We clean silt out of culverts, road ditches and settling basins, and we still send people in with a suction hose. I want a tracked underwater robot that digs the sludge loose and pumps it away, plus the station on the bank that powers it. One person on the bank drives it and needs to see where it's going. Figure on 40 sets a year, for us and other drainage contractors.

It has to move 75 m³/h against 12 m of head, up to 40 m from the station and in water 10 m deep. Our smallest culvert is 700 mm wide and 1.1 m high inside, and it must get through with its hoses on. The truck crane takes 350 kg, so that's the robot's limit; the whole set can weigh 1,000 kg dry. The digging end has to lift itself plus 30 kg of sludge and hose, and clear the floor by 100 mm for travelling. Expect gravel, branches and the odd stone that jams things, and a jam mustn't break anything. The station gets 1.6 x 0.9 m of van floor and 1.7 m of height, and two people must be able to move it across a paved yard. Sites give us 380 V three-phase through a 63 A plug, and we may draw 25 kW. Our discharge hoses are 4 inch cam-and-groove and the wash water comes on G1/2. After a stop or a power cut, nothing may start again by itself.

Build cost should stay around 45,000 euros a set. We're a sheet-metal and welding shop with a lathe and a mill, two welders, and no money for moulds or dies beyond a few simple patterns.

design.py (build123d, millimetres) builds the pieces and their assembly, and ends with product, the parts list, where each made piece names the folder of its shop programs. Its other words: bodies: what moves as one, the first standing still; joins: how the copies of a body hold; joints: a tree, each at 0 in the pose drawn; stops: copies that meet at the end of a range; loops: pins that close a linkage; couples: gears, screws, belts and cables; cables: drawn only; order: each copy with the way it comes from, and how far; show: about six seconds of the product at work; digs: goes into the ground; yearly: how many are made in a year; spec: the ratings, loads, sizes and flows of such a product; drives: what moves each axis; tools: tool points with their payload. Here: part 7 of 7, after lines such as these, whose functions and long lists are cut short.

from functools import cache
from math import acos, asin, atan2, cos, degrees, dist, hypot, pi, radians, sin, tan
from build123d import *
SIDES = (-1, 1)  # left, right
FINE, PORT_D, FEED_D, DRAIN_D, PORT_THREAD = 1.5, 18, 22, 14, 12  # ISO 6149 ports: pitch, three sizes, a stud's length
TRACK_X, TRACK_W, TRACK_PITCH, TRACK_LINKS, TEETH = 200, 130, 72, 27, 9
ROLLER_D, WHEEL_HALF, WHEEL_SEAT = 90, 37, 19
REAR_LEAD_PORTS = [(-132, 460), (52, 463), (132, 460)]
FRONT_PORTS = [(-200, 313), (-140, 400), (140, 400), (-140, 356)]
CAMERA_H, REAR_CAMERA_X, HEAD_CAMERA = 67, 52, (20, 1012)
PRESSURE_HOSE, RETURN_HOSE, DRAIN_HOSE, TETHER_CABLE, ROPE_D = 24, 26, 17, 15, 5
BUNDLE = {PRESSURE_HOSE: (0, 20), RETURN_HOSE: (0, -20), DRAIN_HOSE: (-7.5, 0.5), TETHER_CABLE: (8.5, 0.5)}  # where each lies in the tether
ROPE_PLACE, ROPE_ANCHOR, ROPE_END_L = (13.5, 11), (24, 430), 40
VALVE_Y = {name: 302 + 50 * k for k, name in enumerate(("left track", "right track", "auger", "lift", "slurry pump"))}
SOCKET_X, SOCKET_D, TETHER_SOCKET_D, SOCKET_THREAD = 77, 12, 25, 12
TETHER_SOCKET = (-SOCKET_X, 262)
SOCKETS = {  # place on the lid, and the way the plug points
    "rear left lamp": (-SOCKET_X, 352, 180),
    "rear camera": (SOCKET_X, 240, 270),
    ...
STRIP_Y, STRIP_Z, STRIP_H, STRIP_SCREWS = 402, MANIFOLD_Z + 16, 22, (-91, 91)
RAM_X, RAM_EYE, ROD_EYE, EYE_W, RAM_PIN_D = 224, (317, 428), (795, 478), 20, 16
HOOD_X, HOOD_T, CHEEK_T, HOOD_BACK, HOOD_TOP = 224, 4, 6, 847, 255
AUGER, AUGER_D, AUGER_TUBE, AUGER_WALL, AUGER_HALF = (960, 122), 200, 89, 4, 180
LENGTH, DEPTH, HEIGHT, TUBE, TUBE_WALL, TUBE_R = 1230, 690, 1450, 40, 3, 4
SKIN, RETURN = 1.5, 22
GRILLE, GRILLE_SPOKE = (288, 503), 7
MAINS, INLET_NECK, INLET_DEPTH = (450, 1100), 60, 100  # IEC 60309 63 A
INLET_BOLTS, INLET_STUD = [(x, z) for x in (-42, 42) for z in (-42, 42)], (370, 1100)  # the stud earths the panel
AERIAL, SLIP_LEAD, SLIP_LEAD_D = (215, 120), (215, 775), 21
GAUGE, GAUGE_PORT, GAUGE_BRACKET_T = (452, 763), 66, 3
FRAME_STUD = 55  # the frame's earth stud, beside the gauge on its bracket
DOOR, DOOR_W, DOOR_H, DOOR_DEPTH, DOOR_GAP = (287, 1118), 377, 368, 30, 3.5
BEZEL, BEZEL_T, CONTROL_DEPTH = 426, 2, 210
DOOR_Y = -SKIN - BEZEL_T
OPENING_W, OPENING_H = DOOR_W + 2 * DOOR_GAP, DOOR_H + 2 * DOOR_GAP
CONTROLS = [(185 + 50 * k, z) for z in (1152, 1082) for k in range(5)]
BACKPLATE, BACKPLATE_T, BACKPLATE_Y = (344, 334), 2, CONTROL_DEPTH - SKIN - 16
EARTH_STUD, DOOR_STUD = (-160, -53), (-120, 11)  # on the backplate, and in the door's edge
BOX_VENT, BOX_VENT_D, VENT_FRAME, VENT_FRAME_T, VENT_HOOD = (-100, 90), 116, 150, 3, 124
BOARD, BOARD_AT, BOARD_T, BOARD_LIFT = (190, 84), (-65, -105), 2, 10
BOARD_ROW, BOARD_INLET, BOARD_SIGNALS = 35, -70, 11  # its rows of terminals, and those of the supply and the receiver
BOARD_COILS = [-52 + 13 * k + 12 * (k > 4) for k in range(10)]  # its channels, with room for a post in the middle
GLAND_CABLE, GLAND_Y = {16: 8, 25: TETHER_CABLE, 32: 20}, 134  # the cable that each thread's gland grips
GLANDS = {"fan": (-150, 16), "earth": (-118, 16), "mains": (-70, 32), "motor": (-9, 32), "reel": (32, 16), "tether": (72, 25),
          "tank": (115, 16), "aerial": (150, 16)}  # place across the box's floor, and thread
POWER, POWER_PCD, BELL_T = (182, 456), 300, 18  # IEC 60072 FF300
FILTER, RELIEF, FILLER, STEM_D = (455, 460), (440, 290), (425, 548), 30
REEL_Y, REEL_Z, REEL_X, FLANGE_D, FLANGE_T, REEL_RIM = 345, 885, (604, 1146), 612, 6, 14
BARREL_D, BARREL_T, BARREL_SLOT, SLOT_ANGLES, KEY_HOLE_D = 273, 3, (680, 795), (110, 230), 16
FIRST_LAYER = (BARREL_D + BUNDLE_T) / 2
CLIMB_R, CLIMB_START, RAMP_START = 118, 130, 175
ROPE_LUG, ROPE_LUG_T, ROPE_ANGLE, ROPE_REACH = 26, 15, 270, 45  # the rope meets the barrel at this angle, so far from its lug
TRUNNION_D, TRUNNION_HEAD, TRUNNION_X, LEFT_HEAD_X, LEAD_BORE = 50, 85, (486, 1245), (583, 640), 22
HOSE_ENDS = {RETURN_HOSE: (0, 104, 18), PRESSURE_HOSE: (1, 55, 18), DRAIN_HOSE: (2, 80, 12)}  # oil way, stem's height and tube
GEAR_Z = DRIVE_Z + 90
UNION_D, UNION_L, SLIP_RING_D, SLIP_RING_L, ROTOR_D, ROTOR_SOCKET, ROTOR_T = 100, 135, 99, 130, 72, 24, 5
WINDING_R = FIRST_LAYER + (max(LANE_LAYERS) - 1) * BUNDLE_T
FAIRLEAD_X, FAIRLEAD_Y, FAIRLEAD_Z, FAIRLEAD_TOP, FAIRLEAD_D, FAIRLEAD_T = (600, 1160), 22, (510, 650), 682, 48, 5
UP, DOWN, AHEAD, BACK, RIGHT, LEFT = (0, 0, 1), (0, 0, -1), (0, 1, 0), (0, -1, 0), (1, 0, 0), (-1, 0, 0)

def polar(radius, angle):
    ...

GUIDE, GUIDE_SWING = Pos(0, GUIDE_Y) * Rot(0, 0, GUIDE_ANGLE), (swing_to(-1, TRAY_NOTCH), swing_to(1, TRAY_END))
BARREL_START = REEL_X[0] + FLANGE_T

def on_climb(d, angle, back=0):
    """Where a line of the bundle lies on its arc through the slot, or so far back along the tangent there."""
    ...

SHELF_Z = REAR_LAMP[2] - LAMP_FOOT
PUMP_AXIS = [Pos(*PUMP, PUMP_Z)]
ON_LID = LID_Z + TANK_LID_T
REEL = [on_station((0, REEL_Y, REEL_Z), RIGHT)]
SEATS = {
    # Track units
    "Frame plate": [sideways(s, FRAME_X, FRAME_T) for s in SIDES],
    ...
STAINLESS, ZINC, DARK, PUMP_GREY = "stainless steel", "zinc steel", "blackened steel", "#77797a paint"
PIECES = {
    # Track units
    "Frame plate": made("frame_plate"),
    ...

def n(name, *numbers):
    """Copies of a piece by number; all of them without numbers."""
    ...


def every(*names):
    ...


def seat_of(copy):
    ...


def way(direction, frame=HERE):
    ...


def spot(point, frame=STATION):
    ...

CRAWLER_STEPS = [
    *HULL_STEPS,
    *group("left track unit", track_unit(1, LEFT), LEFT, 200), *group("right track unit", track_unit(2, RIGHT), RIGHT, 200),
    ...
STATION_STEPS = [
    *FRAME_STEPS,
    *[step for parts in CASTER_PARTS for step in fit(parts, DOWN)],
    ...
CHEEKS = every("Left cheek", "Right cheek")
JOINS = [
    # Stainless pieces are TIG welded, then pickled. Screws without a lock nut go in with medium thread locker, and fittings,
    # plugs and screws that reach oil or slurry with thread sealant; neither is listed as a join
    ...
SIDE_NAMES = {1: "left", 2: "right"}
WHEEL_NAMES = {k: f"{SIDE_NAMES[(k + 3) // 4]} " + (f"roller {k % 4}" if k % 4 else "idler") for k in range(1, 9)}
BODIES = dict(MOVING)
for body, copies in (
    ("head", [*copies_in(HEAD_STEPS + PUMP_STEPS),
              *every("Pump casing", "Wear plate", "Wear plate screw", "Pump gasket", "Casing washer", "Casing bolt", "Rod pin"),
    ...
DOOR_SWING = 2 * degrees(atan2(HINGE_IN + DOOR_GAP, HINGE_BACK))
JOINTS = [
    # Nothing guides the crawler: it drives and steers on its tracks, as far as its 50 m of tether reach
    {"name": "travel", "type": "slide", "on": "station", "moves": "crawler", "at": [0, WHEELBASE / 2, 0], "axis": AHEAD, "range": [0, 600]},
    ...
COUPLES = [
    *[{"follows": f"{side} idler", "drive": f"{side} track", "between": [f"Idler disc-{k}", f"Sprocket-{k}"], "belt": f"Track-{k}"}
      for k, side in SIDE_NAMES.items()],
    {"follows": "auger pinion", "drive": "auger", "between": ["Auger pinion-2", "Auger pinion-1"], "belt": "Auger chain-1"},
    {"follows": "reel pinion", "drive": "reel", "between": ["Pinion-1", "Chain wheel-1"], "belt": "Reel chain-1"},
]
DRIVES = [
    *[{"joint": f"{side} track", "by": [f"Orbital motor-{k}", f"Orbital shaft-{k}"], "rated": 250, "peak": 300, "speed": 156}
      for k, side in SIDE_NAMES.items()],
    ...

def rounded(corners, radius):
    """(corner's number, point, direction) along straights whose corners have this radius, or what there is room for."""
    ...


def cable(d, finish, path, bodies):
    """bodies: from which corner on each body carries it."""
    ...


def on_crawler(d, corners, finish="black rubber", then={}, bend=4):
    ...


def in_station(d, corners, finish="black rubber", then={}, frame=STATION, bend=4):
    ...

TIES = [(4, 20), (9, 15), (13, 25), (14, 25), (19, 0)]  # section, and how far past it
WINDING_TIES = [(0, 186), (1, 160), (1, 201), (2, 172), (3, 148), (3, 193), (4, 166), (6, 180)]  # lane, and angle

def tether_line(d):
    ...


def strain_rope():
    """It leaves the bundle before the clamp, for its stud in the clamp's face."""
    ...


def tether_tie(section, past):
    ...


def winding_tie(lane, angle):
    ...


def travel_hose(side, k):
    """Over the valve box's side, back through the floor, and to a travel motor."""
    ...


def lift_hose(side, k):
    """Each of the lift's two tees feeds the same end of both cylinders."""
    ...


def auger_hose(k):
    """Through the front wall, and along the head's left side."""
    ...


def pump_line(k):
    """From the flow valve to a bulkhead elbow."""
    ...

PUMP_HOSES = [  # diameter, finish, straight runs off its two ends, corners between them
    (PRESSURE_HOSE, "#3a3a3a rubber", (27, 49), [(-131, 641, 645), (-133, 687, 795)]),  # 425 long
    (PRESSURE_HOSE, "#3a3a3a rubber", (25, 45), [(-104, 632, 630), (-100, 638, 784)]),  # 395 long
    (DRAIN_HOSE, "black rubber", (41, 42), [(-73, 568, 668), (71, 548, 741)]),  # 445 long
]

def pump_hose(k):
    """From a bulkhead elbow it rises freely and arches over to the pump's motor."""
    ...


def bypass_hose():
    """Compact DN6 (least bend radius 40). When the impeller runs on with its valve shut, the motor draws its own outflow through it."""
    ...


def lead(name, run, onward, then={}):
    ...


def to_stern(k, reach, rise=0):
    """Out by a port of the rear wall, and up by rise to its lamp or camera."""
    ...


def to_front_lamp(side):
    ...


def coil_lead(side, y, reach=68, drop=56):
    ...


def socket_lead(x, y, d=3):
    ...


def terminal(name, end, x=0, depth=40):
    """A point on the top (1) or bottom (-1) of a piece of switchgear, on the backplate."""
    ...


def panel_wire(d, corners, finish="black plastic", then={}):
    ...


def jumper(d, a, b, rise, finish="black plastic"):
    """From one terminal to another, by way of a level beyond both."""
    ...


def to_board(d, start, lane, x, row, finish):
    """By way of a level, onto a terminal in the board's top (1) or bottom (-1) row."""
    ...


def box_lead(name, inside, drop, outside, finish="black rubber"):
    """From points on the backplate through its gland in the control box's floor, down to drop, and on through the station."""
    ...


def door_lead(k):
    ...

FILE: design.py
def fan_lead():
    start, (z, depth) = terminal("Fuse row", -1, 2, 22), (BOX_VENT[0], BOX_VENT[1] + BACKPLATE_Y - BACKPLATE_T + SKIN - CONTROL_DEPTH)
    return panel_wire(3, [start, (start.X, -39, start.Z), (178, -39, start.Z), (178, z, depth), (OPENING_W / 2 + SKIN, z, depth)], BLUE)


def in_reel(d, path, finish="black rubber"):
    return cable(d, finish, [(0, spot(point, REEL[0]), way(direction, REEL[0])) for *_, point, direction in path], {0: "reel"})


def up_the_ramp(d, z, start):
    """Along the arc through the slot, and round the barrel into the winding."""
    end, lane = SLOT_ANGLES[1], Vector(0, 0, z)
    climb = [(on_climb(d, a) + lane, a) for a in (start, (start + end) / 2, end)]
    turn = [(Vector(polar(FIRST_LAYER - BUNDLE[d][0], a)) + lane, a) for a in (270, 315, 360)]
    return [(point, Vector(polar(1, a + 90))) for point, a in climb + turn]


def drum_hose(d):
    return in_reel(d, up_the_ramp(d, LEFT_HEAD_X[1] + HOSE_ENDS[d][1], CLIMB_START))


def drum_cable():
    """From the slip ring along the axis, and in under the drain hose."""
    z = LEFT_HEAD_X[1] + HOSE_ENDS[DRAIN_HOSE][1]
    corners = [(0, 0, TRUNNION_X[1]), (0, 0, 860), (-30, 20, z + 10), on_climb(TETHER_CABLE, RAMP_START, 50) + Vector(0, 0, z)]
    ramp = up_the_ramp(TETHER_CABLE, z, RAMP_START)
    return in_reel(TETHER_CABLE, rounded([*corners, ramp[0][0]], 4 * TETHER_CABLE)[:-1] + ramp)


def drum_rope():
    """From its lug round the barrel into the winding."""
    stud, z = REEL[0].inverse() * SEATS["Rope end"][1], BARREL_START + ROPE_LUG / 2
    turn = [(Vector(*polar(BARREL_D / 2 + ROPE_D / 2, a), z), Vector(polar(1, a + 90))) for a in (300, 330, 360)]
    return in_reel(ROPE_D, [(spot((0, 0, ROPE_END_L), stud), way(UP, stud)), *turn], STAINLESS)


LEAD_Z, BOARD_FACE = BACKPLATE_Y - BACKPLATE_T - GLAND_Y, BOARD_LIFT - BACKPLATE_T + BOARD_T
BLUE, EARTH = "#2850a8 plastic", "green plastic"
GLAND_X = {name: DOOR[0] + x for name, (x, _) in GLANDS.items()}
COOLER_TOP, UNION_FRONT = GRILLE[1] + 155, REEL_Y - UNION_D / 2
RETURN_BEND = 4.3  # in diameters
TO_HEAD_CAMERA = [
    *[(x, y, FRONT_PORTS[3][1]) for x, y in ((150, 402), (150, 588), (FRONT_PORTS[3][0], 588), (FRONT_PORTS[3][0], 680))],
    *[(x, y, HOOD_TOP + CAMERA_H)
      for x, y in ((-110, 810), (-48, 900), (-40, 948), (HEAD_CAMERA[0], 948), (HEAD_CAMERA[0], HEAD_CAMERA[1] - 31))],
]

# Supply rails
#   380 V, three phases, 45 A, from a site socket with its own residual-current breaker: inlet, main breaker, motor starter
#     (22 kW motor, 42 A). Mains, motor lead and the three links are 10 mm2.
#   380 V, 6 A, behind the branch breaker: phase monitor, the reel's inverter (motor 1.6 A, and its brake), the 24 V supply, and the
#     cooler's fan by way of the starter's auxiliary contacts and its own breaker.
#   Earth, 10 mm2: the mains cable's core, the terminal row, and from there the frame's stud and the motor's cable; thinner leads to
#     the backplate, the door and the back panel.
#   28 V, 8.5 A, from the 24 V supply, set high for the tether's loss; all that it feeds is rated for 30 V. Through the fuse row:
#     four lamps (1.9 A, fuse 3.15 A), two cameras and the filter fan (0.5 A, fuse 1 A), and receiver, safety relay and door controls
#     (fuse 2 A). Lamps, cameras and fan hang on the lamp relay: the reset's second contact pulls it in, and its own contact holds it.
#     Its lead is drawn only as far as the supply's top. Its cores end on the supply's 28 V terminals below, never on the 380 V ones
#     above, and on the fuse row and the reset's second contact.
#   28 V, switched by the safety relay: the inverter's torque, the starter's circuit, and the driver board. Nine of its channels feed the
#     crawler's coils, the tenth the oil pump's standby solenoid (0.9 A each, six at once); each pair has a 2.5 A fuse.
# The starter's circuit: safety relay, red pump button, green start button with the holding contact across it, overload contact, coil.
#   After any stop or loss of power the pump stands until the relay is reset and the start button pressed (EN 60204-1).
# The stop loop of the safety relay: the first red button, the receiver's contact (the transmitter's stop, or loss of radio), the phase
#   monitor's contact, and by way of the terminals the tank's pressure, level and temperature switches.
# The cameras' pairs end at the receiver, which sends their video to the transmitter's screen.
# The reel: its inverter holds 100 N against the crawler as the tether pays out, and winds in by radio or door button, only while that
#   is held, with no more than 120 N m at the drum, which is 430 to 790 N at the tether. At up to 100 Hz it keeps pace with the tracks
#   on the innermost layer.
# The tether's 24 cores all pass the slip ring. Two of 2.5 mm2 feed the lamps (1 ohm with the contacts: 26 V arrive). Fourteen of 0.75 mm2
#   feed the nine coils and their five plus lines (27 ohm hot and 2.8 of line: 0.93 A). Two of 0.5 mm2 feed the cameras, two pairs of
#   0.25 mm2 carry their video, and two of 0.75 mm2 are earth. A lead of several cores is drawn as one cable
# Oil, up to 73 L/min at 16 MPa: pump, safety valve, union, tether, valves; back by tether, union, cooler and filter. The pump gives only
#   what the valves take, and idles at 2 MPa while none is open; the safety valve spills into the cooler. Dredging takes 49 L/min for the
#   impeller (1840 rpm, 85 m3/h lifted by 14 m), 16 for the auger and 7 for the tracks at 0.2 m/s; tether and valves then leave 11.5 MPa.
#   The impeller's head without losses is 21 m. Its motor's case drain, 12 mm bore all along the tether, costs 0.07 MPa for 1 L/min with
#   VG46 at 40 C and 0.17 at 20 C; 10 m of depth add 0.09, against the 0.5 MPa that the motor's shaft seal bears.
CABLES = [
    *[tether_line(d) for d in BUNDLE], strain_rope(), *[tether_tie(*place) for place in TIES],
    *[winding_tie(*place) for place in WINDING_TIES],
    # In the crawler but for the hoses of the cylinders and the pump
    *[hose(side, k) for hose in (travel_hose, lift_hose) for side in SIDES for k in (0, 1)],
    *[hose(k) for hose in (auger_hose, pump_line) for k in (0, 1)], *[pump_hose(k) for k in range(len(PUMP_HOSES))],
    bypass_hose(),
    lead("rear left lamp", 30, [(-132, 330, 462), *to_stern(0, 61)]),
    lead("rear camera", 25, to_stern(1, 31, SHELF_Z + CAMERA_H - REAR_LEAD_PORTS[1][1])),
    lead("rear right lamp", 30, [(132, 260, 460), *to_stern(2, 61)]),
    lead("front left lamp", 44, [(SOCKET_X - 40, 594, FRONT_PORTS[2][1]), *to_front_lamp(-1)]),
    lead("front right lamp", 40, [(FRONT_PORTS[2][0], 530, FRONT_PORTS[2][1]), *to_front_lamp(1)[1:]]),
    lead("head camera", 45, TO_HEAD_CAMERA, {6: "head"}),
    # In the valve box
    socket_lead(*TETHER_SOCKET, 7), *[socket_lead(x, y) for x, y, _ in SOCKETS.values()],
    on_crawler(7, [(-70, STRIP_Y - 85, STRIP_Z), (-74, 255, STRIP_Z), (-74, 255, 322), (74, 255, 322), (74, 255, STRIP_Z),
                   (70, STRIP_Y - 85, STRIP_Z)], "grey plastic"),
    *[coil_lead(side, y) for name, y in VALVE_Y.items() if name != "slurry pump" for side in SIDES],
    coil_lead(1, VALVE_Y["slurry pump"], 42, 38),
    # Out of the control box
    box_lead("mains", [terminal("Main breaker", -1, 0, LEAD_Z)], 820,
             [(GLAND_X["mains"], 262, 820), (GLAND_X["mains"], 262, MAINS[1]), (MAINS[0], 262, MAINS[1]),
              (MAINS[0], DEPTH + SKIN - INLET_DEPTH, MAINS[1])]),
    box_lead("motor", [terminal("Motor starter", -1, 0, LEAD_Z)], 820,
             [(GLAND_X["motor"], 262, 820), (GLAND_X["motor"], 262, 985), (380, 440, 985), (380, 440, ON_LID + BELL_T + 330)]),
    box_lead("fan", [terminal("Fan breaker", -1, -7, LEAD_Z)], 760, [(160, GLAND_Y, 700), (160, GLAND_Y, COOLER_TOP)]),
    box_lead("reel", [terminal("Reel inverter", -1, -29, LEAD_Z)], 800,
             [(330, 70, 700), (545, 70, 700), (545, 505, 700), (545, 505, 520), (750, 505, 520), (750, 505, GEAR_Z + 96)]),
    box_lead("tether", [terminal("Tether terminals", -1, 0, 48)], 845,
             [(430, 70, 850), (586, 56, 872), (586, 56, 400), (1170, 56, 400), (1170, 56, SLIP_LEAD[1] - 10), (1170, *SLIP_LEAD),
              (1290, *SLIP_LEAD), (1290, SLIP_LEAD[0], REEL_Z), (1290, REEL_Y - SLIP_RING_D / 2, REEL_Z)]),
    box_lead("tank", [terminal("Tether terminals", -1, 20, 48)], 830,
             [(490, GLAND_Y, 815), (490, RELIEF[1], 815), (RELIEF[0], RELIEF[1], 815), (*RELIEF, ON_LID + 80)]),
    in_station(5, [(RELIEF[0], RELIEF[1] + 30, 735), (440, 380, 735), (402, 420, 725), (402, 490, 735), (FILLER[0], FILLER[1] - 35, 735)]),
    box_lead("aerial", [terminal("Receiver", -1, 15, LEAD_Z)], 870,
             [(550, GLAND_Y, 870), (550, GLAND_Y, 1370), (*AERIAL, 1370), (*AERIAL, HEIGHT + SKIN - PORT_THREAD)]),
    box_lead("earth", [terminal("Terminal row", -1, -6, 20), (-61, -56, 20), (-118, -56, 20), (-118, -110, LEAD_Z)], 860,
             [(GLAND_X["earth"], 70, 800), (GAUGE[0], 70, 830), (GAUGE[0] + FRAME_STUD, 47, 830),
              (GAUGE[0] + FRAME_STUD, 47, GAUGE[1] + 5)], EARTH),
    in_station(4, [(MAINS[0] - INLET_NECK / 2, 640, MAINS[1]), (INLET_STUD[0] + 25, 640, MAINS[1]),
                   (INLET_STUD[0] + 25, DEPTH - 4, MAINS[1]), (INLET_STUD[0] + 5, DEPTH - 4, MAINS[1])], EARTH),
    # On the backplate
    *[jumper(6.5, terminal("Main breaker", 1, 18 * k, 38 + 12 * k), terminal("Motor starter", 1, 17 * k, 38 + 12 * k), 181)
      for k in (-1, 0, 1)],
    jumper(4, terminal("Main breaker", 1, -18, 14), terminal("Branch breaker", 1, 8, 14), 162),
    jumper(4, terminal("Branch breaker", -1, 10, 14), terminal("Phase monitor", -1, 0, 14), 53),
    jumper(4, terminal("Phase monitor", 1, 0, 19), terminal("Reel inverter", 1, -20, 19), 170),
    jumper(4, terminal("Reel inverter", 1, 20), terminal("Supply unit", 1), 155),
    jumper(3, terminal("Lamp relay", 1, 0, 60), terminal("Supply unit", 1, -20, 60), 146, BLUE),
    *[panel_wire(3, [start, (start.X, 55, start.Z), (terminal("Motor starter", 1, -27.5).X, 55, start.Z)], finish)
      for start, finish in ((terminal("Fan breaker", 1, 0, 24), "black plastic"), (terminal("Safety relay", 1, 0, 32), BLUE))],
    jumper(3, terminal("Fuse row", 1, 0, 18), terminal("Safety relay", 1, 6, 18), 55, BLUE),
    *[jumper(3, terminal(a, -1, x0, depth), terminal(b, end, x1, depth), lane, BLUE) for a, x0, b, end, x1, depth, lane in (
        ("Supply unit", -20, "Fuse row", -1, 6, 10, -42), ("Fuse row", -6, "Tether terminals", 1, -20, 10, -47),
        ("Supply unit", -10, "Tether terminals", 1, 0, 18, -35), ("Fuse row", 0, "Receiver", 1, 20, 14, -52),
        ("Reel inverter", 25, "Receiver", 1, 0, 44, -30), ("Safety relay", 6, "Receiver", 1, -12, 50, -54),
        ("Safety relay", 0, "Reel inverter", -1, 0, 34, -54),
        ("Phase monitor", -5, "Safety relay", 1, -7, 40, 54),  # its contact, in the stop loop
        ("Safety relay", -7, "Tether terminals", 1, 24, 40, -58))],  # the tank's pressure, level and temperature switches, likewise
    fan_lead(),
    jumper(4, terminal("Tether terminals", 1, 12, 28), terminal("Receiver", 1, -22, 28), -46, "grey plastic"),
    to_board(3, terminal("Safety relay", -1, -2, 30), -54, BOARD_INLET, 1, BLUE),
    to_board(5, terminal("Receiver", 1, 10, 28), -44, BOARD_SIGNALS, 1, "grey plastic"),
    *[to_board(2.5, terminal("Tether terminals", -1, 20 - 5 * k, 22), -160, x, -1, "grey plastic") for k, x in enumerate(BOARD_COILS)],
    panel_wire(4, [terminal("Terminal row", -1, 0, 12), (-55, EARTH_STUD[1], 12), (EARTH_STUD[0] + 30, EARTH_STUD[1], 4),
                   (EARTH_STUD[0] + 5, EARTH_STUD[1], 4)], EARTH),
    panel_wire(6.5, [(GLANDS["mains"][0] + 14, 6.5 - OPENING_H / 2, LEAD_Z), (-48, -130, LEAD_Z), (-48, -70, 22),
                     terminal("Terminal row", -1, 7, 22)], EARTH),
    panel_wire(3, [(EARTH_STUD[0] - 5, EARTH_STUD[1], 4), (-178, EARTH_STUD[1], 4), (-178, -90, 60), (-165, DOOR_STUD[0], 130),
                   (-165, DOOR_STUD[0], 170), (-183, DOOR_STUD[0], BACKPLATE_Y - BACKPLATE_T - DOOR_Y - DOOR_STUD[1] - 5)],
               EARTH, {4: "door"}),
    *[door_lead(k) for k in range(len(CONTROLS))],
    # Oil in the station; least bend radii: compact DN16 75, compact DN12 70, return 110, drain 65, gauge line 20
    in_station(PRESSURE_HOSE, [(POWER[0] + 80, POWER[1], 440), (345, POWER[1], 440), (345, RELIEF[1], 605),
                               (RELIEF[0] - 13, RELIEF[1], 605)]),
    in_station(20, [(RELIEF[0], RELIEF[1] - 30, 735), (RELIEF[0], 185, 735), (RELIEF[0], 185, REEL_Z), (RELIEF[0], UNION_FRONT, REEL_Z)]),
    in_station(20, [(RELIEF[0] + 30, RELIEF[1], 740), (545, RELIEF[1], 740), (545, 150, 740), (420, 110, 740), (420, 110, COOLER_TOP)]),
    in_station(RETURN_HOSE, [(380, UNION_FRONT, REEL_Z), (380, 190, REEL_Z), (380, 135, 760), (380, 135, COOLER_TOP)], bend=RETURN_BEND),
    in_station(RETURN_HOSE, [(240, 135, COOLER_TOP), (240, 135, 770), (FILTER[0] - 21, FILTER[1] - 32, 770)], bend=RETURN_BEND),
    in_station(DRAIN_HOSE, [(465, REEL_Y, REEL_Z + UNION_D / 2), (465, REEL_Y, 1005), (500, 510, 1005), (FILLER[0] + 25, FILLER[1], 830),
                            (FILLER[0] + 25, FILLER[1], ON_LID + 55)]),
    in_station(6, [(RELIEF[0] + 21, RELIEF[1] - 21, 775), (495, 230, 775), (495, 95, 775), (GAUGE[0], 95, GAUGE[1]),
                   (GAUGE[0], TUBE + 16, GAUGE[1])]),
    *[drum_hose(d) for d in HOSE_ENDS], drum_cable(), drum_rope(),
]


def driving(way):
    """The joints' values once the crawler has driven so far and drawn its tether off the reel."""
    sprocket, roller = 360 * way / (TEETH * TRACK_PITCH), degrees(2 * way / ROLLER_D)
    rollers = {name: roller for k, name in WHEEL_NAMES.items() if k % 4}
    return {"travel": way, "left track": sprocket, "right track": sprocket, **rollers, "reel": degrees(way / WINDING_R),
            "guide roller 2": -degrees(2 * way / FAIRLEAD_D)}


product = {
    "name": "Tracked underwater sludge dredging robot with hydraulic power station",
    "yearly": 40,
    "pieces": PIECES,
    "bodies": BODIES,
    "joins": JOINS,
    "joints": JOINTS,
    "loops": [{"between": [f"{side} rod", "head"], "at": [SIDES[k - 1] * RAM_X, *ROD_EYE], "axis": RIGHT}
              for k, side in SIDE_NAMES.items()],
    "couples": COUPLES,
    "stops": [{"joint": "door", "at": 0, "between": ["Door-1", "Door seal-1"]},
              {"joint": "door", "at": DOOR_SWING, "between": ["Door-1", "Bezel-1"]},
              *[{"joint": "tether arm", "at": end, "between": [cheek, "Tether tray-1"]}
                for end, cheek in zip(GUIDE_SWING, n("Guide cheek"))]],
    "drives": DRIVES,
    "tools": [{"on": "Hood-1", "at": [0, *AUGER], "payload_kg": 30}],  # the slurry in head and pump, and the end of the discharge hose
    "digs": [*CHEEKS, *every("Hood", "Left flight", "Right flight", "Chain case", "Case rim", "Case gasket", "Case washer", "Case cover",
                             "Case bolt")],
    "cables": CABLES,
    "order": STATION_STEPS + CRAWLER_STEPS,
    "show": [
        {"move": {"lift": 22, "oil pump": 1800}, "seconds": 1.7},
        {"move": {"lift": 0, "auger": 720, "impeller": 1440, "oil pump": 3600, "tether arm": 4, **driving(150)}, "seconds": 1.8},
        {"move": {"auger": 2160, "impeller": 7200, "oil pump": 7200, "tether arm": 14, **driving(450)}, "seconds": 2.5, "steady": True},
    ],
    "spec": {
        "grams": 890000,  # an estimate: crawler 280 kg, station with its tether and without oil 610 kg
        "volts": 380,
        "watts": 25000,
        "mates": [["Jet pipe-1", "G1/2"]],
        "loads": [{"joint": "auger", "newton_metres": 240}, {"joint": "impeller", "newton_metres": 57},
                  {"in": "Pump casing-1", "bar": 2.5}, {"on": "Grate-1", "newtons": 2900, "way": BACK},
                  {"on": "Post cap-1", "newtons": 300, "way": DOWN}, {"on": "Rear lug-2", "newtons": 1500, "way": BACK}],
        "flows": [{"of": "water", "bar": 2.5, "in": spot((0, 0, 3), PUMP_AXIS[0]), "out": spot((0, 0, 90), seat_of("Pump outlet-1")),
                   "bore": 30}],
    },
}
